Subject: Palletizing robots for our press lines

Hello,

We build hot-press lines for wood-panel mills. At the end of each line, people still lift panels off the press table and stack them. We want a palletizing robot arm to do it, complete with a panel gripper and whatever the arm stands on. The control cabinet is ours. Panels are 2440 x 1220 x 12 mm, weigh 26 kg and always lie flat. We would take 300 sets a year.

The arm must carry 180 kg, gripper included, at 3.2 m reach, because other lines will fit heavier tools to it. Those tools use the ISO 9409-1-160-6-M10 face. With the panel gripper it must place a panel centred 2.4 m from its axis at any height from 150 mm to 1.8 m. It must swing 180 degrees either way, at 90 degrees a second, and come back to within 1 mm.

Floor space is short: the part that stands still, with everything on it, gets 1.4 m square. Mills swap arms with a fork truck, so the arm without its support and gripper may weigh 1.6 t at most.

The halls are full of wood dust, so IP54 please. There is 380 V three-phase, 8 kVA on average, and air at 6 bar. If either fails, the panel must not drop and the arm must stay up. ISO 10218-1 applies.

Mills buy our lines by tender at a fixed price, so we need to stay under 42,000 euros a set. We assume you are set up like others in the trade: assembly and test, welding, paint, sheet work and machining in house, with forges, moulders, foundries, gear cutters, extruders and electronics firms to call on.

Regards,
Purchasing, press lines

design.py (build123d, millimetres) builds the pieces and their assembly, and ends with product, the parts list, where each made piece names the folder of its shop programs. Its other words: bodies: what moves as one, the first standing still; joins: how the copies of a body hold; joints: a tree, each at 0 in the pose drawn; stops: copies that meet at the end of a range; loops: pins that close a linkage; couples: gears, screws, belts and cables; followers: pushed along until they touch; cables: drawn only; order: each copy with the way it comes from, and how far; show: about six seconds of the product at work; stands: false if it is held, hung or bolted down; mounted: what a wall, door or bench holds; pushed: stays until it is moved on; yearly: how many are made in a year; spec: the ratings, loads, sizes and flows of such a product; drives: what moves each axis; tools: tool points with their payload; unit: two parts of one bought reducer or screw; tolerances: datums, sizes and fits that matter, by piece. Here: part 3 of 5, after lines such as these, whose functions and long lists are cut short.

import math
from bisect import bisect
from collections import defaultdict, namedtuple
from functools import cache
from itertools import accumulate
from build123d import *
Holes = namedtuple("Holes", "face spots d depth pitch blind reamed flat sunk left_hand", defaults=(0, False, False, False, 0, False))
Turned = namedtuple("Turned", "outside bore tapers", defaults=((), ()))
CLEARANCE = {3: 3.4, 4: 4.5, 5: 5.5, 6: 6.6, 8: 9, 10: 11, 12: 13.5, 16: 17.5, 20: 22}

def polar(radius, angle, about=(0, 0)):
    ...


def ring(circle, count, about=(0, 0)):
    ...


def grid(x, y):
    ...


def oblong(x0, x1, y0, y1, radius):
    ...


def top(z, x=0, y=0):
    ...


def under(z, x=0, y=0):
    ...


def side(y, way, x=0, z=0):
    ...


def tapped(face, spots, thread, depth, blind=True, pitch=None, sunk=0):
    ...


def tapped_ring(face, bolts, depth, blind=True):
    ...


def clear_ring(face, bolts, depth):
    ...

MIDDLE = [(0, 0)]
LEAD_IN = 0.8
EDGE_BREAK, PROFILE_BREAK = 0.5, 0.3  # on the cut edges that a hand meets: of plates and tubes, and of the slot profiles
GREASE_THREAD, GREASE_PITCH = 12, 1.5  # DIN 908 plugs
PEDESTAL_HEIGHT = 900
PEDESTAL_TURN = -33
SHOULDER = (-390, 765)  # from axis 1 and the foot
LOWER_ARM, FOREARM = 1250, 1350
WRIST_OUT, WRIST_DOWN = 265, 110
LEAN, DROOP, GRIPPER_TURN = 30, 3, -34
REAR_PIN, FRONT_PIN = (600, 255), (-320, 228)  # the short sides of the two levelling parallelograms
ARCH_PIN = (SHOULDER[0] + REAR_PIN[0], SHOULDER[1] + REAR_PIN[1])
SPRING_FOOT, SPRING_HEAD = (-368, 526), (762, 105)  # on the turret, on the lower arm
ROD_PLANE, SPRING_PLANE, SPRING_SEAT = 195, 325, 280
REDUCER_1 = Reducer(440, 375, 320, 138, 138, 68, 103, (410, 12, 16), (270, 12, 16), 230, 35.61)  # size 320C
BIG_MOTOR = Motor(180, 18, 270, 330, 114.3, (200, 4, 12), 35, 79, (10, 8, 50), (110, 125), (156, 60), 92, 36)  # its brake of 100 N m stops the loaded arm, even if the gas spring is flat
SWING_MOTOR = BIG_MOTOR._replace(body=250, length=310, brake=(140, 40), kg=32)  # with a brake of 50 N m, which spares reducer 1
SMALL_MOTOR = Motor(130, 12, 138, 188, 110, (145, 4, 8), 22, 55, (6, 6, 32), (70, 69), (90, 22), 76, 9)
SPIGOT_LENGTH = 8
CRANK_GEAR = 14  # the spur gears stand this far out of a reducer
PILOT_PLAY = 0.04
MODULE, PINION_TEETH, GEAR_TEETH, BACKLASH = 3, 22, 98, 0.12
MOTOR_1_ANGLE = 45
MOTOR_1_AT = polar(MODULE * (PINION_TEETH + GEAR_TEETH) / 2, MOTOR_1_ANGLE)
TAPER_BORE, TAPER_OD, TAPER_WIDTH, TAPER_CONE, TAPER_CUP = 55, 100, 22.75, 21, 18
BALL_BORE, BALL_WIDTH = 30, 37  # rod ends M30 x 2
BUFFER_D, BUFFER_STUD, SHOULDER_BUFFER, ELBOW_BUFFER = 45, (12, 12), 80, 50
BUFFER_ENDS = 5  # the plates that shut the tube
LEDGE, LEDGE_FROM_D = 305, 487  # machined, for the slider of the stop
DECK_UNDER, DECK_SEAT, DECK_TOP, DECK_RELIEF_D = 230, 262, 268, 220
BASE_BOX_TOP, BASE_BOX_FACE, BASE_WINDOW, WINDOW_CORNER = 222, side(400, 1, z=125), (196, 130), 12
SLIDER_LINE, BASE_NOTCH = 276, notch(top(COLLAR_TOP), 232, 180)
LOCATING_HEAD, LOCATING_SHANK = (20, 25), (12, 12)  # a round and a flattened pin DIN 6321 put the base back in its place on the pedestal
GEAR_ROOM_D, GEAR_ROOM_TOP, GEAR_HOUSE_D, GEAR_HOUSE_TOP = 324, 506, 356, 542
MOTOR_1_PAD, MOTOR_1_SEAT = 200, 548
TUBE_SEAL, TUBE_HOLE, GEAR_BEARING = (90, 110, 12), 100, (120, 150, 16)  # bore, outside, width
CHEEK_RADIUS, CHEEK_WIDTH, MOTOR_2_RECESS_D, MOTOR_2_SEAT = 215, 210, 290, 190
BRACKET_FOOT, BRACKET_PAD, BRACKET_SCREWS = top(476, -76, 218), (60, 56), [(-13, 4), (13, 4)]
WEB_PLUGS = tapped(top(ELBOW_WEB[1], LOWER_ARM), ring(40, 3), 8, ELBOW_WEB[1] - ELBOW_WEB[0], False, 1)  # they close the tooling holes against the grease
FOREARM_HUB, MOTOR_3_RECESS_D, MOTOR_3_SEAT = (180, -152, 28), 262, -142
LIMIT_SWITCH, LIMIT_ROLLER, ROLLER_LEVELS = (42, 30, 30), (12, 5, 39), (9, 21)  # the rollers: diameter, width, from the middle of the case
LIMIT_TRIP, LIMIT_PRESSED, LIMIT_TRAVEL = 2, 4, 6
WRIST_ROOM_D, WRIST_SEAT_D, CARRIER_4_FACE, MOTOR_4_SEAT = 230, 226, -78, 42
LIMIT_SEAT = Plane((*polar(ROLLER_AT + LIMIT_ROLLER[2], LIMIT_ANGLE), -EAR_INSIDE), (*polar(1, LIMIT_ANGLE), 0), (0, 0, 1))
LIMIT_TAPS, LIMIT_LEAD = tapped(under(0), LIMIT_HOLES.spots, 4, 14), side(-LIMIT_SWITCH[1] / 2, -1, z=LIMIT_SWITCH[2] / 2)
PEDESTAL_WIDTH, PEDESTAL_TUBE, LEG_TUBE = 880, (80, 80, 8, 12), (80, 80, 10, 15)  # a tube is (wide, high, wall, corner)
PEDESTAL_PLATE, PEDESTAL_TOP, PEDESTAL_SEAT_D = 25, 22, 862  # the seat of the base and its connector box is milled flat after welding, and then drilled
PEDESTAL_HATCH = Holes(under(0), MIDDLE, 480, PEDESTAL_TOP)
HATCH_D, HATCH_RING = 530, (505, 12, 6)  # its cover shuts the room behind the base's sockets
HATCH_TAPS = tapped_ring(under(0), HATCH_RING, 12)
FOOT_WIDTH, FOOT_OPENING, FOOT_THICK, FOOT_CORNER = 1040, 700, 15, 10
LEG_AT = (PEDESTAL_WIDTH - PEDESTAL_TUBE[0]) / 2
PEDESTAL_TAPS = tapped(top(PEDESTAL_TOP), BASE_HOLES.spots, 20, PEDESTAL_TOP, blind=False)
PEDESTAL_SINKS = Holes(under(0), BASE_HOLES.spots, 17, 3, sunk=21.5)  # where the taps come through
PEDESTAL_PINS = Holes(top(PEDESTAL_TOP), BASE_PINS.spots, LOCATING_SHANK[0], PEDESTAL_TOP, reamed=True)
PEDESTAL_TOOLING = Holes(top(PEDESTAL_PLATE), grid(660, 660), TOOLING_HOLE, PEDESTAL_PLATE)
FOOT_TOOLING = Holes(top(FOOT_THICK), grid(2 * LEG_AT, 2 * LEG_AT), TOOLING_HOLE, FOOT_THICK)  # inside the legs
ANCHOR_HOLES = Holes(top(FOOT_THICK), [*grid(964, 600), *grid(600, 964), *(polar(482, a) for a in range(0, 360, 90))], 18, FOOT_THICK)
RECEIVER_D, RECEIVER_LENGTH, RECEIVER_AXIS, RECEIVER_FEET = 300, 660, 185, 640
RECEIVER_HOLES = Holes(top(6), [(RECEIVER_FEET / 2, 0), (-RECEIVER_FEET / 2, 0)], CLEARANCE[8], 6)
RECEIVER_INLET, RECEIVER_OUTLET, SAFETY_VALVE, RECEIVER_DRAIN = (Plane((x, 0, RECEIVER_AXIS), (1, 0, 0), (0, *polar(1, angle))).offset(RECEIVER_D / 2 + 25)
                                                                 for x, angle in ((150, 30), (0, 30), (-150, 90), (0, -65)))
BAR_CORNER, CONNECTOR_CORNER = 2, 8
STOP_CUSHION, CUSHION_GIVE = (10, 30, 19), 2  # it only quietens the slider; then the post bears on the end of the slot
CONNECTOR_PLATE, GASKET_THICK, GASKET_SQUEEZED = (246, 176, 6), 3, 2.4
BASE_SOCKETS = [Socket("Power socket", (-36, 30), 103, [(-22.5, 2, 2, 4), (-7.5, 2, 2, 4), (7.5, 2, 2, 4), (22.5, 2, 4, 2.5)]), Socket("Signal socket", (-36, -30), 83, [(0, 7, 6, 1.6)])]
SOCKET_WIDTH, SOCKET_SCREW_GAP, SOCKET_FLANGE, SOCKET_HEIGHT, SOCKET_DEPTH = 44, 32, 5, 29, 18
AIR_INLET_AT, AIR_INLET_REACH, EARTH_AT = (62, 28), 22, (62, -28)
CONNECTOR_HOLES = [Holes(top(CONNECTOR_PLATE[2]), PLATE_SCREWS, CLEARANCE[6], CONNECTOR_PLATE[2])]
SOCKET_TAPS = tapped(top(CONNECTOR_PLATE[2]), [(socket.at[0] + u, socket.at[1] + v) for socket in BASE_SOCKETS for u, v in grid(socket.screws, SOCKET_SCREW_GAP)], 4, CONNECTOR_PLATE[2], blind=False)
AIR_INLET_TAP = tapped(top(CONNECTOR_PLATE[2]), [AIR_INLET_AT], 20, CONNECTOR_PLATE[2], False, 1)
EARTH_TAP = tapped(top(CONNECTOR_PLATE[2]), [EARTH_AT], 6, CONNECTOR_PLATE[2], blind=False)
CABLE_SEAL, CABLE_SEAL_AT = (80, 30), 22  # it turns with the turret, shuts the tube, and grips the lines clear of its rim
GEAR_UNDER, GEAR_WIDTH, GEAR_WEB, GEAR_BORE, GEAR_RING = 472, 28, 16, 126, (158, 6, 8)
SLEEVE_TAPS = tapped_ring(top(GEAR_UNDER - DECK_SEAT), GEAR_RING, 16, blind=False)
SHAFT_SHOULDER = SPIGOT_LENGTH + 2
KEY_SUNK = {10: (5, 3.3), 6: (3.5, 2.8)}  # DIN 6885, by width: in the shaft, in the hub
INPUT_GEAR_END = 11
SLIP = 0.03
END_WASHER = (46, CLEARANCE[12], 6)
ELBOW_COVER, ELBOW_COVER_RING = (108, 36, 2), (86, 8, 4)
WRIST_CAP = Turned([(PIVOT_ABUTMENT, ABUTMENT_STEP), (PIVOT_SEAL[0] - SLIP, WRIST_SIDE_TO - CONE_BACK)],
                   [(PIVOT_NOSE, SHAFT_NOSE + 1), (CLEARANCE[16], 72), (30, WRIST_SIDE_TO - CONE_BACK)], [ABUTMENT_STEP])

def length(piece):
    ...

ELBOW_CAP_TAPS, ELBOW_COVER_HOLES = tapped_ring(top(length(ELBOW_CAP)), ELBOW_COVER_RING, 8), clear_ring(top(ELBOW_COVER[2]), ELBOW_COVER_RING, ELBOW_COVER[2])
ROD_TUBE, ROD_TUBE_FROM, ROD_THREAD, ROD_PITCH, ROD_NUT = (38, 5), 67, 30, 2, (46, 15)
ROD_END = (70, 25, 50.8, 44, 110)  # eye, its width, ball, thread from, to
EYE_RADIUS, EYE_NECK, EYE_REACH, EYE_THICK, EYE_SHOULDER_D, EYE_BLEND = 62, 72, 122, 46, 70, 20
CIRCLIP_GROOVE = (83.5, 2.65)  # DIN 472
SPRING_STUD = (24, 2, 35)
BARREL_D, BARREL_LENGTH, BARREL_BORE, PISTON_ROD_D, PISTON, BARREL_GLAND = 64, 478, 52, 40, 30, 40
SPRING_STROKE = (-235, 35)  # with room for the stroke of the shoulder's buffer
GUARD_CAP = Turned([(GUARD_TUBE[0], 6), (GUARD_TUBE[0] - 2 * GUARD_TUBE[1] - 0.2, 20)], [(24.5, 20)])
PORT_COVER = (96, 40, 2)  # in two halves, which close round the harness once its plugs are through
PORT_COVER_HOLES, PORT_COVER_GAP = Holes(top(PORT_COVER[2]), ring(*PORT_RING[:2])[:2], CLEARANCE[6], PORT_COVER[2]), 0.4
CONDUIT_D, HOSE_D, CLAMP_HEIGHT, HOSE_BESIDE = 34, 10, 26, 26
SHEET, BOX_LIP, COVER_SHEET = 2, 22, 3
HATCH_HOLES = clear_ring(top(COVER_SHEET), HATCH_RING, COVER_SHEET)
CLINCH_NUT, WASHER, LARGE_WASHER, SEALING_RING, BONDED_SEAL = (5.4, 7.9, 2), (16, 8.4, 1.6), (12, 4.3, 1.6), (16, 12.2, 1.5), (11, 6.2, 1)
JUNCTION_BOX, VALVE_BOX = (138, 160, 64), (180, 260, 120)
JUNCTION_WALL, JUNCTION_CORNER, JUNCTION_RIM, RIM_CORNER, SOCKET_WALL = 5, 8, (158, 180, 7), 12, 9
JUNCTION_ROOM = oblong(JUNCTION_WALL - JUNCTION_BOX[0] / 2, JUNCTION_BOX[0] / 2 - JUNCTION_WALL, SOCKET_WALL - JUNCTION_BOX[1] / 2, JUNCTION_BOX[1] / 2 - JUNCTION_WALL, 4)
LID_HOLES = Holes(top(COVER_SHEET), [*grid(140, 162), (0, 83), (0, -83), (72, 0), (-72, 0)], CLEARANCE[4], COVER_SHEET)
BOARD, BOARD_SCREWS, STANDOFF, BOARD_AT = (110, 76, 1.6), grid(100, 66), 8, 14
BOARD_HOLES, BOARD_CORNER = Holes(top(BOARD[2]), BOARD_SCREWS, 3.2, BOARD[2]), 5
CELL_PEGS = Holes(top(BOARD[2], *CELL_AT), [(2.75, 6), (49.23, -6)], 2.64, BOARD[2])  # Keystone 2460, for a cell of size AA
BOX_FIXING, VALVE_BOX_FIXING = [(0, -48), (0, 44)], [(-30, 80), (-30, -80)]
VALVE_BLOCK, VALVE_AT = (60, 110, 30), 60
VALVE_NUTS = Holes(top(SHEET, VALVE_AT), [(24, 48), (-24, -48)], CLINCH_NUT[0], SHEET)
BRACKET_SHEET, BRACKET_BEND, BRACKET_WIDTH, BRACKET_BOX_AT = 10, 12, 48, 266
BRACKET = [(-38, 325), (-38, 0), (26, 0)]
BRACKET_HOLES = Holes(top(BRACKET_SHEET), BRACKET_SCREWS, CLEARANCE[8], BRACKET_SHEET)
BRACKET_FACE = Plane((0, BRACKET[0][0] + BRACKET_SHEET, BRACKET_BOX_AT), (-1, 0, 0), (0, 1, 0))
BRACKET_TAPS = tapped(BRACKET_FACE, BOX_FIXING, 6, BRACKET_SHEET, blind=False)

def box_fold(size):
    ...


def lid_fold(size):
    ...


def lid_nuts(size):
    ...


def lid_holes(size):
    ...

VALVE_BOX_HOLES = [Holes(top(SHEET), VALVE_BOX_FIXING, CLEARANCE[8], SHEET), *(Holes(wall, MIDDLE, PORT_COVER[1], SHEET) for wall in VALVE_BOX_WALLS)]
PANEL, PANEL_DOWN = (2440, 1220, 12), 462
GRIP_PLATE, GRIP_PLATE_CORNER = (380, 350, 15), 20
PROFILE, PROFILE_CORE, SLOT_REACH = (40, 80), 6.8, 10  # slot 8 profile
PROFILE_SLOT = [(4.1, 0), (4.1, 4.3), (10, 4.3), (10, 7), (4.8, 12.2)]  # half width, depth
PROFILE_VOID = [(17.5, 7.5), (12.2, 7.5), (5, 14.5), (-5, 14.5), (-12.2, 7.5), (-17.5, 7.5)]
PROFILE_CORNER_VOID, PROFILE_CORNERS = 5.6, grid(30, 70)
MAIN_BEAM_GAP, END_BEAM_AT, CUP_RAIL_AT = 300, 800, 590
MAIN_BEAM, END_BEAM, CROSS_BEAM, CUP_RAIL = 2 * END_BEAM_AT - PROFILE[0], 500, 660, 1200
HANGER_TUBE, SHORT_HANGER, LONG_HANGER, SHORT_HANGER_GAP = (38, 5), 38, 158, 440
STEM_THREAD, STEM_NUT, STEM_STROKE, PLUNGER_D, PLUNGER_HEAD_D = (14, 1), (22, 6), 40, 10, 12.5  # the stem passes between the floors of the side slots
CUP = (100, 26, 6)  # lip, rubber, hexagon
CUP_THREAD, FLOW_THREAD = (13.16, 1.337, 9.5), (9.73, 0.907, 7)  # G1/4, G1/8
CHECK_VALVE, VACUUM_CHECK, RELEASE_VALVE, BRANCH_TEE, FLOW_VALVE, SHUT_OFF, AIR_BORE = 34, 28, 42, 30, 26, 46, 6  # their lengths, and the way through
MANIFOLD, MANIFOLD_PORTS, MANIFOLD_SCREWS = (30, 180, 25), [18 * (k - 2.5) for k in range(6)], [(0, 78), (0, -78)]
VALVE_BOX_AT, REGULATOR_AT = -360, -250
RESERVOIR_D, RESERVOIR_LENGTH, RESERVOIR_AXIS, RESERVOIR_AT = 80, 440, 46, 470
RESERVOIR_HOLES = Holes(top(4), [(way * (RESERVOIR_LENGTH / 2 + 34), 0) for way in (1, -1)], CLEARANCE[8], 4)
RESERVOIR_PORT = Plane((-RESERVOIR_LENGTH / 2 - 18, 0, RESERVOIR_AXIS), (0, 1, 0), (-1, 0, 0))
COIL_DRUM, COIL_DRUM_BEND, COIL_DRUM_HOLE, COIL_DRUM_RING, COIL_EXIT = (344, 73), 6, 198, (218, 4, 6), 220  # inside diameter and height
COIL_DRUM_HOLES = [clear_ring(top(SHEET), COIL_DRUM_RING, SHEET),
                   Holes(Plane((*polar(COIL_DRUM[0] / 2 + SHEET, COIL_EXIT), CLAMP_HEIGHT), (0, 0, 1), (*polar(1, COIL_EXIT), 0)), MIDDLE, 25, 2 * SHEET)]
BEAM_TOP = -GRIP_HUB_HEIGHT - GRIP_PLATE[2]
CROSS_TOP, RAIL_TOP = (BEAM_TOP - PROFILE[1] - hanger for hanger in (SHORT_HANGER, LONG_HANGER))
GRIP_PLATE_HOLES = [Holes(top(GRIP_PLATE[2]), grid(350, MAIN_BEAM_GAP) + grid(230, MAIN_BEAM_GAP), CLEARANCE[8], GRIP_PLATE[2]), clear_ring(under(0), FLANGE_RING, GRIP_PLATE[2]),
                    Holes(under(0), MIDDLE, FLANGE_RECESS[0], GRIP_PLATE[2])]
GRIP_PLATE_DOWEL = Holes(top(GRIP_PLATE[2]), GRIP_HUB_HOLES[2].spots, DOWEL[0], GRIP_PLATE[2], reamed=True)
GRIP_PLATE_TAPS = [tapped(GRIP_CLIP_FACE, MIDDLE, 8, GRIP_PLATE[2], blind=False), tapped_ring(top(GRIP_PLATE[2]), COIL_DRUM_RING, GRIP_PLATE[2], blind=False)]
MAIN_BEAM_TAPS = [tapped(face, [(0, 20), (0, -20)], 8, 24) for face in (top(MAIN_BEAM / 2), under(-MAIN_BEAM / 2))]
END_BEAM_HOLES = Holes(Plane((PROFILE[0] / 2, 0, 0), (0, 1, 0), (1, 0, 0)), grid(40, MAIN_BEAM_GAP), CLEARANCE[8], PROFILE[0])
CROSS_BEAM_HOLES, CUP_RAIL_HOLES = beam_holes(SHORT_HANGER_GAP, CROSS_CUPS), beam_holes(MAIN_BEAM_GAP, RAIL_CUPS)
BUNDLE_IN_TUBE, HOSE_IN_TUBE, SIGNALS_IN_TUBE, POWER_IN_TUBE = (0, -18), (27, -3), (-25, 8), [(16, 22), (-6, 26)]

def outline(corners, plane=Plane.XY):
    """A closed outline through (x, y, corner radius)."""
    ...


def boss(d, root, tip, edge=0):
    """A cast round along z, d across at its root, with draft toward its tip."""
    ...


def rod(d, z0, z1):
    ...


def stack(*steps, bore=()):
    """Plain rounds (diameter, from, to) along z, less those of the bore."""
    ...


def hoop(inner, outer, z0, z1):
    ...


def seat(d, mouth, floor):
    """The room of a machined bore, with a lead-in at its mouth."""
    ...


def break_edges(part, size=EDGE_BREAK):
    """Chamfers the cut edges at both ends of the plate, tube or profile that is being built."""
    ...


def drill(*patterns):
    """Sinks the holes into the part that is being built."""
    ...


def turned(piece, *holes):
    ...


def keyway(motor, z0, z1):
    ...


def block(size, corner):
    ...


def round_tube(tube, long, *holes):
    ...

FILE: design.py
def make_short_hanger():
    return round_tube(HANGER_TUBE, SHORT_HANGER)


def make_long_hanger():
    return round_tube(HANGER_TUBE, LONG_HANGER)


def profile_section():
    """The rim of the 40 x 80 profile with its six slots, and its hollows."""
    x, y = PROFILE[0] / 2, PROFILE[1] / 2
    slot = [(-u, depth) for u, depth in PROFILE_SLOT] + PROFILE_SLOT[::-1]
    half = [(x, 2 - y), *((x - depth, at + u) for at in (-x, x) for u, depth in slot), (x, y - 2), (x - 2, y), *((-u, y - depth) for u, depth in slot), (2 - x, y)]
    hollows = [[(u + i, v + j) for i, j in grid(PROFILE_CORNER_VOID, PROFILE_CORNER_VOID)] for u, v in PROFILE_CORNERS]
    return half + [(-u, -v) for u, v in half], [PROFILE_VOID + [(-u, -v) for u, v in PROFILE_VOID], *hollows]


def beam(long, *holes, broken=True):
    rim, hollows = profile_section()
    with BuildPart() as part:
        with BuildSketch(top(-long / 2)):
            Polygon(*rim, align=None)
            for hollow in hollows:
                Polygon(*hollow, align=None, mode=Mode.SUBTRACT)
            with Locations(*MAIN_BEAM_TAPS[0].spots):
                Circle(PROFILE_CORE / 2, mode=Mode.SUBTRACT)
        extrude(amount=long)
        if broken:
            break_edges(part, PROFILE_BREAK)
        drill(*holes)
    return part.part


def make_main_beam():
    return beam(MAIN_BEAM, *MAIN_BEAM_TAPS, broken=False)


def make_end_beam():
    return beam(END_BEAM, END_BEAM_HOLES)


def make_cross_beam():
    return beam(CROSS_BEAM, *CROSS_BEAM_HOLES)


def make_long_cross_beam():
    return beam(CUP_RAIL, *CUP_RAIL_HOLES)


# ---------------------------------------------------------------- Plate and sheet

def plate(corners, thick, *holes, windows=(), broken=False):
    with BuildPart() as part:
        extrude(outline(corners), thick)
        for window in windows:
            extrude(outline(window), thick, mode=Mode.SUBTRACT)
        if broken:
            break_edges(part)
        if holes:
            drill(*holes)
    return part.part


def disc(size, *holes):
    return round_tube((size[0], (size[0] - size[1]) / 2), size[2], *holes)


def folded(fold, thick, wide, *holes, bend=SHEET):
    """Sheet bent square to the left at each point (y, z) of its outer face; bend is the inner radius."""
    ways = [(Vector(b) - Vector(a)).normalized() for a, b in zip(fold, fold[1:])]
    lefts = [Vector(), *(Vector(-way.Y, way.X) * thick for way in ways), Vector()]
    radii = [0, *[bend] * (len(fold) - 2), 0]
    inner = [(y + (a + b).X, z + (a + b).Y, r) for (y, z), a, b, r in zip(fold, lefts, lefts[1:], radii)]
    with BuildPart() as part:
        extrude(outline([(*point, r and r + thick) for point, r in zip(fold, radii)] + inner[::-1], Plane.YZ), wide / 2, both=True)
        drill(*holes)
    return part.part


def socket_windows():
    return [[(socket.at[0] + u, socket.at[1] + v, r) for u, v, r in block((socket.screws - 17, SOCKET_WIDTH - 8), 2)] for socket in BASE_SOCKETS]


def make_pedestal_top():
    with BuildPart() as table:
        extrude(outline(block((PEDESTAL_WIDTH, PEDESTAL_WIDTH), PEDESTAL_TUBE[3])), PEDESTAL_PLATE)
        break_edges(table)
        add([seat(PEDESTAL_SEAT_D, PEDESTAL_PLATE, PEDESTAL_TOP), seat(PEDESTAL_HATCH.d, PEDESTAL_TOP, 0), seat(PEDESTAL_HATCH.d, 0, PEDESTAL_TOP)], mode=Mode.SUBTRACT)
        drill(PEDESTAL_TAPS, PEDESTAL_PINS, PEDESTAL_TOOLING, HATCH_TAPS)
        drill(PEDESTAL_SINKS)
    return table.part


def make_pedestal_foot():
    return plate(block((FOOT_WIDTH, FOOT_WIDTH), FOOT_CORNER), FOOT_THICK, ANCHOR_HOLES, FOOT_TOOLING, windows=[block((FOOT_OPENING, FOOT_OPENING), FOOT_CORNER)], broken=True)


def make_connector_plate():
    return plate(block(CONNECTOR_PLATE, CONNECTOR_CORNER), CONNECTOR_PLATE[2], *CONNECTOR_HOLES, SOCKET_TAPS, AIR_INLET_TAP, EARTH_TAP, windows=socket_windows())


def make_connector_gasket():
    return plate(block(CONNECTOR_PLATE, CONNECTOR_CORNER), GASKET_THICK, *CONNECTOR_HOLES, windows=[block(BASE_WINDOW, WINDOW_CORNER)])


def make_stop_cushion():
    return plate(block(STOP_CUSHION[1:], BAR_CORNER), STOP_CUSHION[0])


def make_end_washer():
    return disc(END_WASHER)


def port_cover_outline():
    with BuildSketch() as half:
        Circle(PORT_COVER[0] / 2)
        Circle(PORT_COVER[1] / 2, mode=Mode.SUBTRACT)
        split(bisect_by=side(PORT_COVER_GAP / 2, 1))
    return half.sketch


def make_port_cover():
    with BuildPart() as cover:
        extrude(port_cover_outline(), PORT_COVER[2])
        drill(PORT_COVER_HOLES)
    return cover.part


def make_elbow_cover():
    return disc(ELBOW_COVER, ELBOW_COVER_HOLES)


def make_hatch_cover():
    with BuildPart() as cover:
        with BuildSketch():
            Circle(HATCH_D / 2)
        extrude(amount=COVER_SHEET)
        break_edges(cover, PROFILE_BREAK)
        drill(HATCH_HOLES)
    return cover.part


def make_hatch_gasket():
    return disc((HATCH_D, PEDESTAL_HATCH.d, GASKET_THICK), HATCH_HOLES)


def make_coil_drum():
    r, high = COIL_DRUM[0] / 2, COIL_DRUM[1]
    with BuildPart() as drum:
        revolve(outline([(COIL_DRUM_HOLE / 2, 0, 0), (r + SHEET, 0, COIL_DRUM_BEND + SHEET), (r + SHEET, high, 0), (r, high, 0), (r, SHEET, COIL_DRUM_BEND), (COIL_DRUM_HOLE / 2, SHEET, 0)], Plane.XZ), Axis.Z)
        chamfer(drum.edges().group_by(Axis.Z)[-1], PROFILE_BREAK)
        drill(*COIL_DRUM_HOLES)
    return drum.part


def make_gripper_plate():
    return plate(block(GRIP_PLATE, GRIP_PLATE_CORNER), GRIP_PLATE[2], *GRIP_PLATE_HOLES, *GRIP_PLATE_TAPS, GRIP_PLATE_DOWEL, broken=True)


def make_box_bracket():
    return folded(BRACKET, BRACKET_SHEET, BRACKET_WIDTH, BRACKET_HOLES, BRACKET_TAPS, bend=BRACKET_BEND)


def make_junction_lid():
    return plate(block(JUNCTION_RIM, RIM_CORNER), COVER_SHEET, LID_HOLES)


def make_lid_seal():
    return plate(block(JUNCTION_RIM, RIM_CORNER), GASKET_THICK, LID_HOLES, windows=[JUNCTION_ROOM])


def make_valve_box():
    return folded(box_fold(VALVE_BOX), SHEET, VALVE_BOX[0], *VALVE_BOX_HOLES, VALVE_NUTS, lid_nuts(VALVE_BOX))


def make_valve_box_lid():
    return folded(lid_fold(VALVE_BOX), SHEET, VALVE_BOX[1], lid_holes(VALVE_BOX))


def make_encoder_board():
    return plate(block(BOARD, BOARD_CORNER), BOARD[2], BOARD_HOLES, CELL_PEGS)


# ---------------------------------------------------------------- Bought drives

CORD, GROOVE_DEPTH, GROOVE_WIDTH = 3, 2.4, 4  # O-rings on the spigots and in the output faces
CASE_GROOVE, MOTOR_GROOVE = 8, -4.5


def o_ring_groove(d, z):
    return hoop(d - 2 * GROOVE_DEPTH, d + 1, z - GROOVE_WIDTH / 2, z + GROOVE_WIDTH / 2)


def o_ring(bore):
    with BuildPart() as part:
        Torus((bore + CORD) / 2, CORD / 2)
    return part.part


def main_bearing_size(reducer):
    """Bore, outside and width of the two angular-contact bearings, and where they lie."""
    wide = round(0.13 * reducer.width)
    return (reducer.carrier_d - 14, reducer.carrier_d + 16, wide), (round(0.26 * reducer.width) - wide + 2, round(0.74 * reducer.width) - 2)


def carrier_taps(reducer):
    return tapped_ring(under(0), reducer.carrier_ring, min(28, round(0.26 * reducer.width) - 2), blind=False)


def case_holes(reducer):
    return clear_ring(under(reducer.flange_from), reducer.case_ring, reducer.flange_to - reducer.flange_from)


def reducer_case(reducer):
    (_, outer, wide), (front, back) = main_bearing_size(reducer)
    with BuildPart() as case:
        add(Pos(0, 0, 11) * turned(Turned([(reducer.body_d - PILOT_PLAY, reducer.flange_from - 11), (reducer.flange_d, reducer.flange_to - 11), (reducer.body_d - PILOT_PLAY, reducer.width - 15)])))
        add([rod(reducer.carrier_d + 1, 0, reducer.width), *(rod(outer, z, z + wide) for z in (front, back)), o_ring_groove(reducer.body_d, reducer.flange_to + CASE_GROOVE)], mode=Mode.SUBTRACT)
        add([Pos(*spot) * rod(8, front + wide + 2, back - 2) for spot in ring(reducer.carrier_d + 2, 40)])  # the ring of pins
        drill(case_holes(reducer))
    return case.part


def reducer_carrier(reducer):
    """Output and hold flange with three crankshafts, their spur gears and the two cycloid discs."""
    (inner, _, wide), (front, back) = main_bearing_size(reducer)
    input_radius = reducer.bore / 2 - 2
    crank = max(0.27 * reducer.carrier_d, input_radius + 46 * (reducer is REDUCER_1))
    middle = (front + wide + back) / 2
    with BuildPart() as carrier:
        add([turned(Turned([(reducer.carrier_d - PILOT_PLAY, front), (inner, front + wide)])), rod(inner, back, back + wide), rod(reducer.carrier_d - PILOT_PLAY, back + wide, reducer.width)])
        add([Pos(1.5, 0) * rod(reducer.carrier_d - 10, front + wide + 2, middle - 1), Pos(-1.5, 0) * rod(reducer.carrier_d - 10, middle + 1, back - 2)])
        add([Pos(*spot) * stack((crank / 3, front, reducer.width + 2), (2 * (crank - input_radius) - 1, reducer.width + 2, reducer.width + CRANK_GEAR)) for spot in ring(2 * crank, 3)])
        add([rod(reducer.bore, 0, reducer.width + 1), hoop(reducer.seal + CORD - GROOVE_WIDTH, reducer.seal + CORD + GROOVE_WIDTH, 0, GROOVE_DEPTH)], mode=Mode.SUBTRACT)
        drill(carrier_taps(reducer))
    return carrier.part


def bearing_ring(size, outer):
    """One ring of a rolling bearing (bore, outside, width); the inner one carries the rolling elements"""
    bore, outside, wide = size
    section, middle = (outside - bore) / 2, (outside + bore) / 4
    with BuildPart() as part:
        add(hoop(outside - 0.6 * section, outside, 0, wide) if outer else hoop(bore, bore + 0.6 * section, 0, wide))
        with Locations((0, 0, wide / 2)):
            Torus(middle, 0.3 * section + 0.03 * outer, mode=Mode.SUBTRACT if outer else Mode.ADD)
    return part.part


def make_input_sleeve():
    face, bearing = GEAR_UNDER - DECK_SEAT, GEAR_ROOM_TOP - DECK_SEAT
    with BuildPart() as sleeve:
        add(stack((REDUCER_1.bore - 0.1, 105, 130), (REDUCER_1.bore - 4, 130, face), (180, face - SLEEVE_TAPS.depth, face), (GEAR_BORE - SLIP, face, bearing),
                  (GEAR_BEARING[0], bearing, bearing + GEAR_BEARING[2]), bore=[(104, 0, 2 * face)]))
        drill(SLEEVE_TAPS)
    return sleeve.part


def input_gear(reducer, motor):
    """In the motor's coordinates."""
    floor = -motor.shaft_length - 1
    with BuildPart() as gear:
        add(stack((reducer.bore - 4, floor - INPUT_GEAR_END, -SHAFT_SHOULDER), bore=[(motor.shaft, floor, 0), (CLEARANCE[motor.ring[2]], 2 * floor, 0)]))
        add(keyway(motor, floor, 0), mode=Mode.SUBTRACT)
    return gear.part


def motor_holes(motor):
    return clear_ring(top(motor.flange), motor.ring, motor.flange)


def shaft_tap(motor):
    return tapped(under(-motor.shaft_length), MIDDLE, motor.ring[2], 24, blind=False)


def key_place(motor):
    return Plane((motor.shaft / 2 - KEY_SUNK[motor.key[0]][0], 0, 5 + motor.key[2] / 2 - motor.shaft_length), (0, 0, 1), (1, 0, 0))


def motor_sockets(motor):
    """The mouths of the power and the encoder socket."""
    return [Plane((x, 0, z), (0, 0, 1), (1, 0, 0)) for x, z in ((motor.square / 2 + 14, motor.body - 45), (motor.cap / 2 + 14, (motor.body + motor.length) / 2))]


def motor_stations(motor):
    """Where the stator begins and ends, and where the brake does."""
    stator, brake = 2 * motor.flange, motor.body - motor.flange + 4
    return stator, stator + motor.rotor[1], brake - motor.brake[1], brake


SOCKET_THREADS = (28, 17)


def motor_case(motor):
    """The flange's face is z = 0; the shaft points to -z."""
    stator_from, stator_to, brake_from, brake_to = motor_stations(motor)
    with BuildPart() as case:
        with BuildSketch():
            Rectangle(motor.square, motor.square)
            Circle(motor.ring[0] / 2 + motor.ring[2] + 1, mode=Mode.INTERSECT)
        extrude(amount=motor.flange)
        with BuildSketch():
            RectangleRounded(motor.square - 4, motor.square - 4, motor.square / 6)
            with Locations(*ring(1.15 * motor.ring[0], 4)):
                Circle(0.135 * motor.ring[0], mode=Mode.SUBTRACT)
        extrude(amount=motor.body)
        chamfer(case.edges().group_by(Axis.Z)[-1], 2)
        add([boss(motor.cap, motor.body, motor.length, 6), Pos(0, 0, -SPIGOT_LENGTH) * turned(Turned([(motor.spigot - PILOT_PLAY, SPIGOT_LENGTH + 2)]))])
        add([mouth.location * stack((d, -10, 0), (d + 8, -22, -10)) for mouth, d in zip(motor_sockets(motor), SOCKET_THREADS)])
        add([rod(motor.square - 22, stator_from, stator_to), rod(motor.square - 34, stator_from - 10, stator_to + 10), rod(motor.brake[0], brake_from, brake_to),
             rod(motor.shaft + 5.1, -SPIGOT_LENGTH, motor.body), rod(motor.cap - 16, motor.body, motor.length - 6), o_ring_groove(motor.spigot, MOTOR_GROOVE)], mode=Mode.SUBTRACT)
        drill(motor_holes(motor))
    return case.part


def motor_stator(motor):
    z0, z1 = motor_stations(motor)[:2]
    return stack((motor.square - 22, z0, z1), (motor.square - 38, z0 - 8, z1 + 8), bore=[(motor.rotor[0] + 2, 0, motor.body)])


def motor_rotor(motor):
    z0, z1 = motor_stations(motor)[:2]
    with BuildPart() as rotor:
        add(stack((motor.shaft - 0.02, -motor.shaft_length, 0), (motor.shaft + 5, -SHAFT_SHOULDER, motor.body), (motor.shaft + 15, z0 - 9.9, z1 + 9.9), (motor.rotor[0], z0, z1), (10, motor.body, motor.body + 20)))
        with BuildSketch(key_place(motor)):
            SlotOverall(motor.key[2], motor.key[0])
        extrude(amount=motor.key[1], mode=Mode.SUBTRACT)
        drill(shaft_tap(motor))
    return rotor.part


def motor_brake(motor):
    return hoop(motor.shaft + 6, motor.brake[0], *motor_stations(motor)[2:])


def motor_encoder(motor):
    return hoop(10.2, motor.cap - 16, motor.body + 2, motor.body + 32)


def parallel_key(motor):
    with BuildPart() as key:
        with BuildSketch():
            SlotOverall(motor.key[2], motor.key[0])
        extrude(amount=motor.key[1])
        chamfer(key.faces().filter_by(Plane.XY).edges(), 0.4)
    return key.part


def plug_tail(d):
    return Plane((2 * d, 0, d), (0, 1, 0), (1, 0, 0))


def angled_plug(d):
    """A keyed round plug; its coupling nut goes on the socket's thread."""
    with BuildPart() as plug:
        add([stack((d + 7, -10, 6), (d, 6, d), bore=[(d, -10, 0)]), plug_tail(d).location * stack((d - 2, -2 * d, -d / 2), (d + 1, -d / 2, 0))])
        with Locations((0, 0, d)):
            Box(d + 1, d + 1, d + 1)
    return plug.part


# ---------------------------------------------------------------- Other bought parts

def hexagon(across, z0, z1):
    with BuildPart() as prism:
        with BuildSketch(top(z0)):
            RegularPolygon(across / 2, 6, major_radius=False)
        extrude(amount=z1 - z0)
    return prism.part


@cache
def cap_screw(thread, long):
    """ISO 4762"""
    head, socket = {3: (5.5, 2.5), 4: (7, 3), 6: (10, 5), 8: (13, 6), 10: (16, 8), 12: (18, 10), 16: (24, 14), 20: (30, 17)}[thread]
    with BuildPart() as screw:
        add(stack((thread, -long, 0), (head, 0, thread)))
        chamfer(screw.edges().sort_by(Axis.Z)[0], min(0.6, 0.12 * thread))
        chamfer(screw.edges().sort_by(Axis.Z)[-1], 0.1 * thread)
        add(hexagon(socket, 0.45 * thread, thread), mode=Mode.SUBTRACT)
    return screw.part


def nut(thread, across, high):
    with BuildPart() as part:
        add(hexagon(across, 0, high))
        add(rod(thread, 0, high), mode=Mode.SUBTRACT)
    return part.part


def make_clinch_nut():
    return stack((CLINCH_NUT[0], -0.9, 0), (CLINCH_NUT[1], 0, CLINCH_NUT[2]), bore=[(4, -1, 3)])


def dowel(d, long):
    with BuildPart() as pin:
        add(rod(d, 0, long))
        chamfer(pin.edges().filter_by(GeomType.CIRCLE), 0.1 * d)
    return pin.part


def locating_pin(flattened):
    """The head is g6, with a lead of 15 degrees; the flattened one bears only along y."""
    (d, high), lead = LOCATING_HEAD, 6
    with BuildPart() as pin:
        add(rod(d - SLIP, 0, high - lead))
        with Locations(top(high - lead)):
            Cone((d - SLIP) / 2, d / 2 - lead * math.tan(math.radians(15)), lead, align=(Align.CENTER, Align.CENTER, Align.MIN))
        if flattened:
            with BuildSketch():
                Polygon((0.38 * d, 0), (0, 0.66 * d), (-0.38 * d, 0), (0, -0.66 * d))
            extrude(amount=high, mode=Mode.INTERSECT)
        add(rod(LOCATING_SHANK[0] + SLIP, -LOCATING_SHANK[1], 0))
        chamfer(pin.edges().sort_by(Axis.Z)[0], LEAD_IN)
    return pin.part


def make_blanking_cap(oversize=0.6):
    d = WRIST_CAP.bore[-1][0] + oversize
    with BuildPart() as cap:
        add(rod(d, -7, 0))
        fillet(cap.edges().sort_by(Axis.Z)[-1], 1)
        add(rod(d - 3, -7, -1.5), mode=Mode.SUBTRACT)
    return cap.part


def make_taper_plug():
    with BuildPart() as plug:
        add(rod(WEB_PLUGS.d, -8, 0))
        add(hexagon(4, -4, 0), mode=Mode.SUBTRACT)
    return plug.part


def make_grease_plug():
    with BuildPart() as plug:
        add(stack((GREASE_THREAD, -12, 0), (17, 0, 3)))
        add(hexagon(6, -4, 3), mode=Mode.SUBTRACT)
    return plug.part


TAPER_ANGLE, TAPER_LEAN, TAPER_APEX, TAPER_MIDDLE, TAPER_ROLLERS = 14.93, 13.15, -154.25, 170.3, 20


def make_taper_cup():
    slope = math.tan(math.radians(TAPER_ANGLE))
    with BuildPart() as cup:
        revolve(outline([(0.04 - TAPER_APEX * slope, 0, 0), (TAPER_OD / 2, 0, 1.5), (TAPER_OD / 2, TAPER_CUP, 0), (0.04 + (TAPER_CUP - TAPER_APEX) * slope, TAPER_CUP, 0)], Plane.XZ), Axis.Z)
    return cup.part


def make_taper_cone():
    half, long = math.radians(TAPER_ANGLE - TAPER_LEAN), 0.68 * TAPER_CONE
    front, low, high = (TAPER_WIDTH - share * TAPER_CONE for share in (1, 0.87, 0.19))
    r_low, r_high = ((z - TAPER_APEX) * math.tan(math.radians(TAPER_LEAN) - half) + 0.05 for z in (low, high))
    with BuildPart() as cone:
        revolve(outline([(TAPER_BORE / 2, front, 0), (r_low + 1.3, front, 0), (r_low + 1.3, low, 0), (r_low, low, 0), (r_high, high, 0), (r_high + 3.7, high, 0),
                         (r_high + 3.7, TAPER_WIDTH, 0), (TAPER_BORE / 2, TAPER_WIDTH, 2)], Plane.XZ), Axis.Z)
        with Locations(*[Rot(0, 0, 360 * k / TAPER_ROLLERS) * Pos(0, 0, TAPER_APEX) * Rot(0, TAPER_LEAN, 0) * Pos(0, 0, TAPER_MIDDLE) for k in range(TAPER_ROLLERS)]):
            Cone((TAPER_MIDDLE - long / 2) * math.tan(half), (TAPER_MIDDLE + long / 2) * math.tan(half), long)
    return cone.part


def shaft_seal(size):
    """The air side is z = 0."""
    r, high, wide = size[0] / 2, (size[1] - size[0]) / 2, size[2]
    shell = [(0.93, 0), (1, 0.1), (1, 0.9), (0.93, 1), (0.76, 1), (0.72, 0.95), (0.72, 0.28)]
    lip = [(0.3, 0.28), (0.25, 0.42), (0.3, 0.56), (0.3, 0.76), (0.36, 0.8), (0.36, 0.88), (0.3, 0.95), (0.23, 0.95), (0, 0.72), (0.205, 0.28), (0.22, 0)]
    with BuildPart() as seal:
        with BuildSketch(Plane.XZ):
            Polygon(*[(r + a * high, b * wide) for a, b in shell], *[(r + a * wide, b * wide) for a, b in lip], align=None)
        revolve(axis=Axis.Z)
    return seal.part


def make_rod_end():
    """The ball's bore lies along z, the stud along x."""
    eye, wide, ball, thread_from, thread_to = ROD_END
    with BuildPart() as body:
        Cylinder(eye / 2, wide)
        fillet(body.edges().filter_by(GeomType.CIRCLE), 3.5)
        add(Plane.YZ.location * stack((ROD_THREAD + 4, 29, thread_from), (ROD_THREAD, thread_from, thread_to)))
        Sphere(ball / 2 + 0.03, mode=Mode.SUBTRACT)
    return body.part


def make_rod_end_ball():
    with BuildPart() as ball:
        Sphere(ROD_END[2] / 2)
        add(hoop(BALL_BORE, ROD_END[0], -BALL_WIDTH / 2, BALL_WIDTH / 2), mode=Mode.INTERSECT)
    return ball.part


def make_circlip():
    with BuildPart() as clip:
        add(hoop(71, CIRCLIP_GROOVE[0], 0, 2.5))
        add(Solid.make_box(50, 14, 3, top(0, 0, -7)), mode=Mode.SUBTRACT)
    return clip.part


PISTON_TOP = BARREL_LENGTH - BARREL_GLAND - SPRING_STROKE[1]
GAUGE_PORT = side(-BARREL_D / 2 - 3, -1, z=60)  # toward the arm, with the dial to the front


def make_spring_barrel():
    floor = PISTON_TOP - PISTON + SPRING_STROKE[0]
    with BuildPart() as barrel:
        add([stack((SPRING_STUD[0], -SPRING_STUD[2], 0), (BARREL_D, 0, BARREL_LENGTH)), GAUGE_PORT.location * rod(20, -8, 0)])
        add([stack((BARREL_BORE - 6, 20, floor), (BARREL_BORE, floor, BARREL_LENGTH - BARREL_GLAND), (PISTON_ROD_D + 0.1, floor, BARREL_LENGTH)), GAUGE_PORT.location * rod(3, -BARREL_D / 2, 0)], mode=Mode.SUBTRACT)
        drill(air_port(GAUGE_PORT, FLOW_THREAD))
    return barrel.part


def make_spring_gauge():
    dial = Plane((0, 0, 32), (0, 1, 0), (1, 0, 0)).location
    with BuildPart() as gauge:
        add([rod(FLOW_THREAD[0], -FLOW_THREAD[2], 0), hexagon(14, 0, 15), dial * rod(40, -10, 15)])
        add(dial * rod(36, 14, 15), mode=Mode.SUBTRACT)
    return gauge.part


def make_spring_rod(centres):
    shoulder = centres - 2 * EYE_REACH - length(GUARD_CAP)
    return stack((BARREL_BORE - 0.1, PISTON_TOP - PISTON, PISTON_TOP), (PISTON_ROD_D, PISTON_TOP, shoulder), (SPRING_STUD[0], shoulder, shoulder + length(GUARD_CAP) + SPRING_STUD[2]))


def crash_buffer(high, wall):
    with BuildPart() as buffer:
        add(stack((BUFFER_STUD[0], -BUFFER_STUD[1], 0), (BUFFER_D, 0, high)))
        fillet(buffer.edges().sort_by(Axis.Z)[-1], 2)
        add(stack((BUFFER_D - 2 * wall, BUFFER_ENDS, high - BUFFER_ENDS), (4, BUFFER_ENDS, high)), mode=Mode.SUBTRACT)
    return buffer.part


LIMIT_AXIS, LIMIT_STEM_D, LIMIT_COLLAR = Plane.YZ, 7, (10, -16, -13)


def make_limit_switch():
    d, z0, z1 = LIMIT_COLLAR
    with BuildPart() as case:
        add(plate(block(LIMIT_SWITCH, 2), LIMIT_SWITCH[2], LIMIT_TAPS))
        add([Pos(0, 0, z) * LIMIT_AXIS.location * stack((LIMIT_STEM_D + 0.1, -LIMIT_SWITCH[0], z0), (d + 0.1, z0, z1 + LIMIT_TRAVEL)) for z in ROLLER_LEVELS], mode=Mode.SUBTRACT)
    return case.part


def make_limit_plunger():
    d, wide, out = LIMIT_ROLLER
    with BuildPart() as plunger:
        add(LIMIT_AXIS.location * stack((LIMIT_STEM_D, -out, LIMIT_COLLAR[1]), LIMIT_COLLAR))
        with Locations((-out, 0)):
            Cylinder(d / 2, wide)
    return plunger.part


def make_floor_anchor():
    """What stands above the floor, with washer and nut"""
    with BuildPart() as anchor:
        add([stack((16, -FOOT_THICK, 28), (30, 0, 3)), hexagon(24, 3, 18)])
    return anchor.part


def make_cable_clamp():
    with BuildPart() as clamp:
        add([rod(8, -13, 0), hexagon(13, 0, 6), side(0, 1, z=CLAMP_HEIGHT).location * hoop(CONDUIT_D, CONDUIT_D + 8, -9, 9)])
    return clamp.part


def make_twin_clamp():
    with BuildPart() as clamp:
        add([make_cable_clamp(), side(0, 1, z=CLAMP_HEIGHT + HOSE_BESIDE).location * hoop(HOSE_D, HOSE_D + 6, -9, 9)])
    return clamp.part


def make_cable_tie():
    """Closed round the two power cables, which lie on x."""
    gap = math.dist(*POWER_IN_TUBE)
    with BuildPart() as tie:
        with BuildSketch():
            SlotCenterToCenter(gap, 17.6)
            with Locations((0, -11)):
                Rectangle(11, 7)
            SlotCenterToCenter(gap, 14, mode=Mode.SUBTRACT)
        extrude(amount=3.8, both=True)
    return tie.part


def make_cable_seal():
    with BuildPart() as seal:
        with BuildSketch():
            Circle(CABLE_SEAL[0] / 2)
            for spot, d in ((BUNDLE_IN_TUBE, CONDUIT_D), (HOSE_IN_TUBE, HOSE_D), (SIGNALS_IN_TUBE, 10), *((spot, 14) for spot in POWER_IN_TUBE)):
                with Locations(spot):
                    Circle(d / 2, mode=Mode.SUBTRACT)
        extrude(amount=CABLE_SEAL[1])
    return seal.part


def make_grommet():
    """For a sheet of 2 under z = 0."""
    hole = PORT_COVER[1]
    return stack((hole + 6, -SHEET - 2, -SHEET), (hole, -SHEET, 0), (hole + 6, 0, 2), bore=[(hole - 6, -10, 10)])


TRUNK_COUPLING, ENCODER_COUPLING, SOCKET_MOUTH, PLUG_LENGTH = 23, 12, 16, 42


def panel_socket(tap, coupling):
    """Its metal shell joins the cable's screen to the box; its leads end in a plug for the board."""
    with BuildPart() as socket:
        add([rod(tap.d, -tap.depth, 0), hexagon(tap.d + 2, 0, 5), rod(coupling, 5, SOCKET_MOUTH)])
    return socket.part


def straight_plug(coupling):
    return stack((coupling + 4, -8, 8), (coupling + 2, 8, PLUG_LENGTH), bore=[(coupling, -8, 0)])

def socket_holes(socket):
    return Holes(top(SOCKET_FLANGE), grid(socket.screws, SOCKET_SCREW_GAP), CLEARANCE[4], SOCKET_FLANGE)


def base_socket(socket):
    with BuildPart() as housing:
        add(plate(block((socket.screws + 10, SOCKET_WIDTH), 4), SOCKET_FLANGE, socket_holes(socket)))
        extrude(outline(block((socket.screws - 10, SOCKET_WIDTH - 1), 5)), SOCKET_HEIGHT)
        extrude(outline(block((socket.screws - 19, SOCKET_WIDTH - 10), 2)), -SOCKET_DEPTH)
        extrude(outline(block((socket.screws - 18, SOCKET_WIDTH - 9), 2), top(SOCKET_HEIGHT)), -10, mode=Mode.SUBTRACT)
        for x, columns, rows, d in socket.contacts:
            with Locations(top(SOCKET_HEIGHT - 10, x)), GridLocations(7, 28 / rows, columns, rows):
                Cylinder(d / 2, 16, mode=Mode.SUBTRACT)
    return housing.part


def make_air_inlet():
    with BuildPart() as union:
        add([rod(AIR_INLET_TAP.d, -AIR_INLET_REACH, 0), hexagon(24, 0, 6), rod(18, 6, AIR_INLET_REACH)])
        add(rod(8, -AIR_INLET_REACH, AIR_INLET_REACH), mode=Mode.SUBTRACT)
    return union.part


def make_receiver():
    r, half = RECEIVER_D / 2, RECEIVER_LENGTH / 2
    with BuildPart() as tank:
        revolve(outline([(-half, 0, 0), (half, 0, 0), (half, r, 110), (-half, r, 110)], top(RECEIVER_AXIS)), Axis((0, 0, RECEIVER_AXIS), (1, 0, 0)))
        for way in (1, -1):
            with Locations((way * (RECEIVER_FEET / 2 - 40), 0, 3)):
                Box(116, 60, 6)
            with Locations((way * (RECEIVER_FEET / 2 - 94), 0, 22)):
                Box(8, 60, 44)
        with Locations(*[Plane((way * (half - 116), 0, RECEIVER_AXIS), z_dir=(1, 0, 0)) for way in (1, -1)]):
            Torus(r - 2, 4.5)  # the girth welds
        add([port.location * rod(24, -30, 0) for port in (RECEIVER_INLET, RECEIVER_OUTLET, SAFETY_VALVE, RECEIVER_DRAIN)])
        revolve(outline([(3 - half, 0, 0), (half - 3, 0, 0), (half - 3, r - 3, 107), (3 - half, r - 3, 107)], top(RECEIVER_AXIS)), Axis((0, 0, RECEIVER_AXIS), (1, 0, 0)), mode=Mode.SUBTRACT)
        add([port.location * rod(8, -45, 0) for port in (RECEIVER_INLET, RECEIVER_OUTLET)], mode=Mode.SUBTRACT)
        drill(RECEIVER_HOLES, air_port(RECEIVER_INLET))
    return tank.part


def air_port(face, size=CUP_THREAD):
    return tapped(face, MIDDLE, size[0], size[2] + 1.5, False, size[1])


def inline_fitting(long):
    """A hexagon with G1/4 at both ends, male under z = 0; a valve's inside is left out"""
    with BuildPart() as fitting:
        add([rod(CUP_THREAD[0], -CUP_THREAD[2], 0), hexagon(17, 0, long)])
        add(rod(AIR_BORE + 1, -CUP_THREAD[2], long), mode=Mode.SUBTRACT)
        drill(air_port(top(long)))
    return fitting.part


def make_shut_off_valve():
    with BuildPart() as valve:
        add([inline_fitting(SHUT_OFF), side(0, 1, z=SHUT_OFF / 2).location * rod(10, 8, 16)])
        with Locations((0, 18, SHUT_OFF / 2 + 10)):
            Box(12, 5, 36)
    return valve.part


PILOT_PORT, TEE_PORT = Plane((-52, 0, 24), (0, 1, 0), (-1, 0, 0)), side(32, 1, z=11)


def make_release_valve():
    """At rest it is open from end to end. Pilot air shuts the female end, and vents the male one through the silencer."""
    with BuildPart() as valve:
        extrude(outline(oblong(-36, 24, -13, 13, 3), top(6)), RELEASE_VALVE - 6)
        add([rod(CUP_THREAD[0], -CUP_THREAD[2], 0), hexagon(17, 0, 6), PILOT_PORT.location * stack((12, -17, 0), (16, -94, -75))])
        add(rod(AIR_BORE + 1, -CUP_THREAD[2], RELEASE_VALVE), mode=Mode.SUBTRACT)
        drill(air_port(top(RELEASE_VALVE)))
    return valve.part


def make_branch_tee():
    with BuildPart() as tee:
        add([inline_fitting(BRANCH_TEE), TEE_PORT.location * rod(15, 5 - TEE_PORT.origin.Y, 0)])
        add(TEE_PORT.location * rod(AIR_BORE, -TEE_PORT.origin.Y, 0), mode=Mode.SUBTRACT)
    return tee.part


def make_flow_valve():
    with BuildPart() as valve:
        add([rod(FLOW_THREAD[0], -FLOW_THREAD[2], 0), hexagon(14, 0, FLOW_VALVE / 2), rod(13, FLOW_VALVE / 2, FLOW_VALVE)])
        add(rod(AIR_BORE, -FLOW_THREAD[2], FLOW_VALVE), mode=Mode.SUBTRACT)
    return valve.part


def make_reservoir():
    r, half, axis = RESERVOIR_D / 2, RESERVOIR_LENGTH / 2, Axis((0, 0, RESERVOIR_AXIS), (1, 0, 0))
    with BuildPart() as tank:
        revolve(outline([(-half, 0, 0), (half, 0, 0), (half, r, 20), (-half, r, 20)], top(RESERVOIR_AXIS)), axis)
        for way in (1, -1):
            with Locations((way * half, 0, RESERVOIR_HOLES.depth / 2)):
                Box(92, 30, RESERVOIR_HOLES.depth)
            with Locations((way * (half - 40), 0, 6)):
                Box(12, 30, 12)
        add(RESERVOIR_PORT.location * rod(15, -19, 0))
        revolve(outline([(1 - half, 0, 0), (half - 1, 0, 0), (half - 1, r - 1, 19), (1 - half, r - 1, 19)], top(RESERVOIR_AXIS)), axis, mode=Mode.SUBTRACT)
        add(RESERVOIR_PORT.location * rod(AIR_BORE, -22, 0), mode=Mode.SUBTRACT)
        drill(RESERVOIR_HOLES)
    return tank.part


def make_cup_fitting():
    with BuildPart() as fitting:
        add([hexagon(17, -CUP[2], 0), rod(CUP_THREAD[0], 0, CUP_THREAD[2]), rod(12, -CUP[2] - 10, 0), rod(14.5, -CUP[2] - 9, -CUP[2] - 5)])
        add(rod(6, -20, 20), mode=Mode.SUBTRACT)
    return fitting.part


def make_suction_cup():
    neck, lip = -CUP[2], -CUP[2] - CUP[1]
    with BuildPart() as cup:
        with BuildSketch(Plane.XZ):
            Polygon((6, lip + 8), (0.33 * CUP[0], lip + 8), (CUP[0] / 2, lip), (CUP[0] / 2, lip + 1.25), (0.365 * CUP[0], lip + 11.5), (11, neck - 8), (11, neck), (6, neck), align=None)
        revolve(axis=Axis.Z)
        add(rod(14.5, neck - 9, neck - 5), mode=Mode.SUBTRACT)
    return cup.part


# The level compensator; the collar of its guide bears under the beam at z = 0.
STEM_FOOT, GUIDE_TOP = CUP[1] + CUP[2] - PANEL_DOWN - RAIL_TOP + PROFILE[1], PROFILE[1] + 12
STEM_TOP, CUP_EXTENSION = GUIDE_TOP + 12, CROSS_TOP - RAIL_TOP
PLUNGER_PORTS = [air_port(under(STEM_FOOT)), air_port(top(STEM_TOP), FLOW_THREAD)]


def make_stem_guide():
    with BuildPart() as guide:
        add([hexagon(STEM_NUT[0], -STEM_NUT[1], 0), rod(STEM_THREAD[0], 0, GUIDE_TOP)])
        add(rod(PLUNGER_D + 0.1, -STEM_NUT[1], GUIDE_TOP), mode=Mode.SUBTRACT)
    return guide.part


def make_stem_plunger():
    """The spring inside the guide holds its head down on the guide's end."""
    with BuildPart() as plunger:
        add([hexagon(19, STEM_FOOT, -STEM_NUT[1] - STEM_STROKE), rod(PLUNGER_D, STEM_FOOT, GUIDE_TOP), rod(PLUNGER_HEAD_D, GUIDE_TOP, STEM_TOP)])
        add(rod(AIR_BORE, STEM_FOOT, STEM_TOP), mode=Mode.SUBTRACT)
        drill(*PLUNGER_PORTS)
    return plunger.part


def manifold_port(at):
    return Plane((-MANIFOLD[0] / 2 - 20, at, MANIFOLD[2] / 2), (0, 1, 0), (-1, 0, 0))


MANIFOLD_ENDS = [air_port(Plane((MANIFOLD[0] / 2, at, MANIFOLD[2] / 2), (0, 1, 0), (1, 0, 0))) for at in (-44, 44)]
MANIFOLD_HOLES = Holes(top(MANIFOLD[2]), MANIFOLD_SCREWS, CLEARANCE[8], MANIFOLD[2])


def make_manifold():
    with BuildPart() as manifold:
        extrude(outline(block(MANIFOLD, 2)), MANIFOLD[2])
        add([manifold_port(at).location * rod(15, -21, 0) for at in MANIFOLD_PORTS])
        add([side(0, 1, z=MANIFOLD[2] / 2).location * rod(10, -68, 68), *(manifold_port(at).location * rod(6, -35, 0) for at in MANIFOLD_PORTS)], mode=Mode.SUBTRACT)
        drill(MANIFOLD_HOLES, *MANIFOLD_ENDS)
    return manifold.part


EJECTOR_INLET, SWITCH_SOCKET = Plane((-44, 0, 22), (0, 1, 0), (-1, 0, 0)), Plane((30, 0, 26), (0, 1, 0), (1, 0, 0))


def make_ejector():
    with BuildPart() as ejector:
        with Locations((0, 0, 22)):
            Box(44, 24, 28)
        add([rod(CUP_THREAD[0], -CUP_THREAD[2], 0), hexagon(17, 0, 8), EJECTOR_INLET.location * stack((15, -24, 0), (20, -100, -64))])
        add([rod(6, -10, 22), EJECTOR_INLET.location * rod(5, -100, 0)], mode=Mode.SUBTRACT)
    return ejector.part


def make_vacuum_switch():
    with BuildPart() as switch:
        extrude(outline(block((30, 30), 3), top(8)), 34)
        add([rod(CUP_THREAD[0], -CUP_THREAD[2], 0), hexagon(17, 0, 8), SWITCH_SOCKET.location * rod(10, -16, 0)])
    return switch.part


def valve_port(way, x, z):
    return side(way * (VALVE_BLOCK[1] / 2 + 12), way, x, z)


VALVE_PORTS = {"air": valve_port(1, 0, 18), "signals": valve_port(-1, 0, 46), "out": [valve_port(way, 12, 32) for way in (1, -1)], "sensor": [valve_port(way, -12, 32) for way in (1, -1)],
               "release": [valve_port(1, 0, 46), valve_port(-1, 0, 18)]}
VALVE_HOLES = Holes(top(8), VALVE_NUTS.spots, CLEARANCE[4], 8)


def make_valve_terminal():
    with BuildPart() as valves:
        extrude(outline(block(VALVE_BLOCK, 2)), VALVE_HOLES.depth)
        extrude(outline(block((38, VALVE_BLOCK[1]), 2)), 56)
        with Locations(top(68)), GridLocations(20, 46, 2, 2):
            Box(17, 42, 24)
        add([port.location * rod(13, -13, 0) for port in (VALVE_PORTS["air"], VALVE_PORTS["signals"], *VALVE_PORTS["out"], *VALVE_PORTS["sensor"], *VALVE_PORTS["release"])])
        drill(VALVE_HOLES)
    return valves.part


REGULATOR_HOLES = Holes(top(6), [(42, 0), (-42, 0)], CLEARANCE[8], 6)
REGULATOR_IN, REGULATOR_OUT = (Plane((way * 34, 0, 40), (0, 1, 0), (way, 0, 0)) for way in (1, -1))


def make_regulator():
    with BuildPart() as regulator:
        extrude(outline(block((104, 40), 4)), REGULATOR_HOLES.depth)
        extrude(outline(block((54, 38), 8), top(REGULATOR_HOLES.depth)), 68)
        add([REGULATOR_IN.location * rod(18, -8, 0), REGULATOR_OUT.location * rod(18, -8, 0), side(18, 1, z=44).location * boss(76, 0, 62, 10)])
        drill(REGULATOR_HOLES)
    return regulator.part


def make_slot_nut():
    """Under the lips of a slot that runs along x in the face z = 0."""
    half = [(3.9, -1), (3.9, -4.3), (7, -4.3), (7, -8), (4.6, -11)]
    with BuildPart() as part:
        with BuildSketch(Plane.YZ):
            Polygon(*[(-y, z) for y, z in half], *half[::-1], align=None)
        extrude(amount=11, both=True)
        add(rod(8, -12, 0), mode=Mode.SUBTRACT)
    return part.part


def make_panel():
    with BuildPart() as panel:
        Box(*PANEL, align=(Align.CENTER, Align.CENTER, Align.MAX))
    return panel.part


# ---------------------------------------------------------------- Where the links stand

def link(at, angle=0):
    return TURRET * Plane.XZ.location * Pos(*at) * Rot(0, 0, angle)


def point(frame, at=(0, 0, 0)):
    return (frame * Pos(*at)).position


def listed(vector):
    return [round(v, 5) + 0.0 for v in vector]


def axis_of(frame):
    return listed(Plane(frame).z_dir)


OVER = Rot(180, 0, 0)
ALONG_X, ALONG_Y = Plane.YZ.location, Plane.XZ.location
QUARTERS, HALVES = [Rot(0, 0, 90 * k) for k in range(4)], [Rot(0, 0, 180 * k) for k in range(2)]
GROUND, TURRET = Rot(0, 0, PEDESTAL_TURN), Pos(0, 0, PEDESTAL_HEIGHT)
BASE = TURRET * GROUND
ELBOW = polar(LOWER_ARM, 90 + LEAN, SHOULDER)
ARM, FORE, FRAME, WRIST = link(SHOULDER, 90 + LEAN), link(ELBOW, 180 + DROOP), link(ELBOW), link(polar(FOREARM, 180 + DROOP, ELBOW))
AXIS_2, AXIS_4 = TURRET * side(0, 1, *SHOULDER).location, WRIST * side(0, 1, -WRIST_OUT).location
TOOL = AXIS_4 * Pos(0, 0, -WRIST_DOWN) * Rot(0, 0, GRIPPER_TURN)
REAR_ROD, UPPER_ROD = link(ARCH_PIN, 90 + LEAN) * Pos(0, 0, ROD_PLANE), FRAME * Pos(*FRONT_PIN, ROD_PLANE) * Rot(0, 0, 180 + DROOP)
SPRING_LINE = point(ARM, SPRING_HEAD) - link(SPRING_FOOT).position
SPRING = link(SPRING_FOOT, math.degrees(math.atan2(SPRING_LINE.Z, SPRING_LINE.X))) * Pos(0, 0, SPRING_PLANE)
SPRING_TOP = SPRING * Pos(SPRING_LINE.length, 0) * Rot(0, 0, 180)
MOTORS = [TURRET * Pos(*MOTOR_1_AT, MOTOR_1_SEAT) * Rot(0, 0, 180), AXIS_2 * Pos(0, 0, MOTOR_2_SEAT), FORE * under(MOTOR_3_SEAT).location, AXIS_4 * Pos(0, 0, MOTOR_4_SEAT) * Rot(0, 0, 90)]
MOTOR_SIZES, MOTOR_NAMES = [SWING_MOTOR, BIG_MOTOR, BIG_MOTOR, SMALL_MOTOR], ["Swing motor", "Main motor", "Main motor", "Wrist motor"]
PLUGS = [[frame * mouth.location * Rot(0, 0, turn) for mouth, turn in zip(motor_sockets(motor), turns)]
         for frame, motor, turns in zip(MOTORS, MOTOR_SIZES, ((0, 90), (-90, -90), (-90, -90), (90, 90)))]
ROTOR_1 = MOTORS[0] * Rot(0, 0, MOTOR_1_ANGLE + 180 / PINION_TEETH)
SLEEVE = TURRET * Pos(0, 0, DECK_SEAT) * Rot(0, 0, MOTOR_1_ANGLE)
STOP_1 = BASE * Pos(0, -SLIDER_LINE, LEDGE)
LIMIT = WRIST * LIMIT_SEAT.location
PLUNGERS = {body: LIMIT * Pos(0, 0, z) for body, z in zip(("limit plunger", "zone plunger"), ROLLER_LEVELS)}
CONNECTORS = BASE * BASE_BOX_FACE.offset(GASKET_SQUEEZED).location
SOCKETS = [CONNECTORS * Pos(*socket.at, CONNECTOR_PLATE[2]) for socket in BASE_SOCKETS]
AIR_INLET = CONNECTORS * Pos(*AIR_INLET_AT, CONNECTOR_PLATE[2])
EARTH_STUD = CONNECTORS * Pos(*EARTH_AT) * OVER
RECEIVER = GROUND * Pos(0, LEG_AT, FOOT_THICK + PEDESTAL_TUBE[1])
JUNCTION = TURRET * BRACKET_FOOT.location * BRACKET_FACE.location
VALVES = TOOL * Plane((VALVE_BOX_AT, -(MAIN_BEAM_GAP + PROFILE[0]) / 2, BEAM_TOP - 0.75 * PROFILE[1] - VALVE_BOX_FIXING[0][0]), (0, 0, 1), (0, -1, 0)).location
TERMINAL = VALVES * Pos(VALVE_AT, 0, SHEET)
REGULATOR = TOOL * Pos(REGULATOR_AT, -MAIN_BEAM_GAP / 2, BEAM_TOP)
ENDS = [TOOL * half for half in HALVES]
MANIFOLDS = [end * Pos(END_BEAM_AT, 0, BEAM_TOP) for end in ENDS]
RELEASE_VALVES = [frame * port.face.location * half for frame, port, half in zip(MANIFOLDS, MANIFOLD_ENDS, HALVES)]
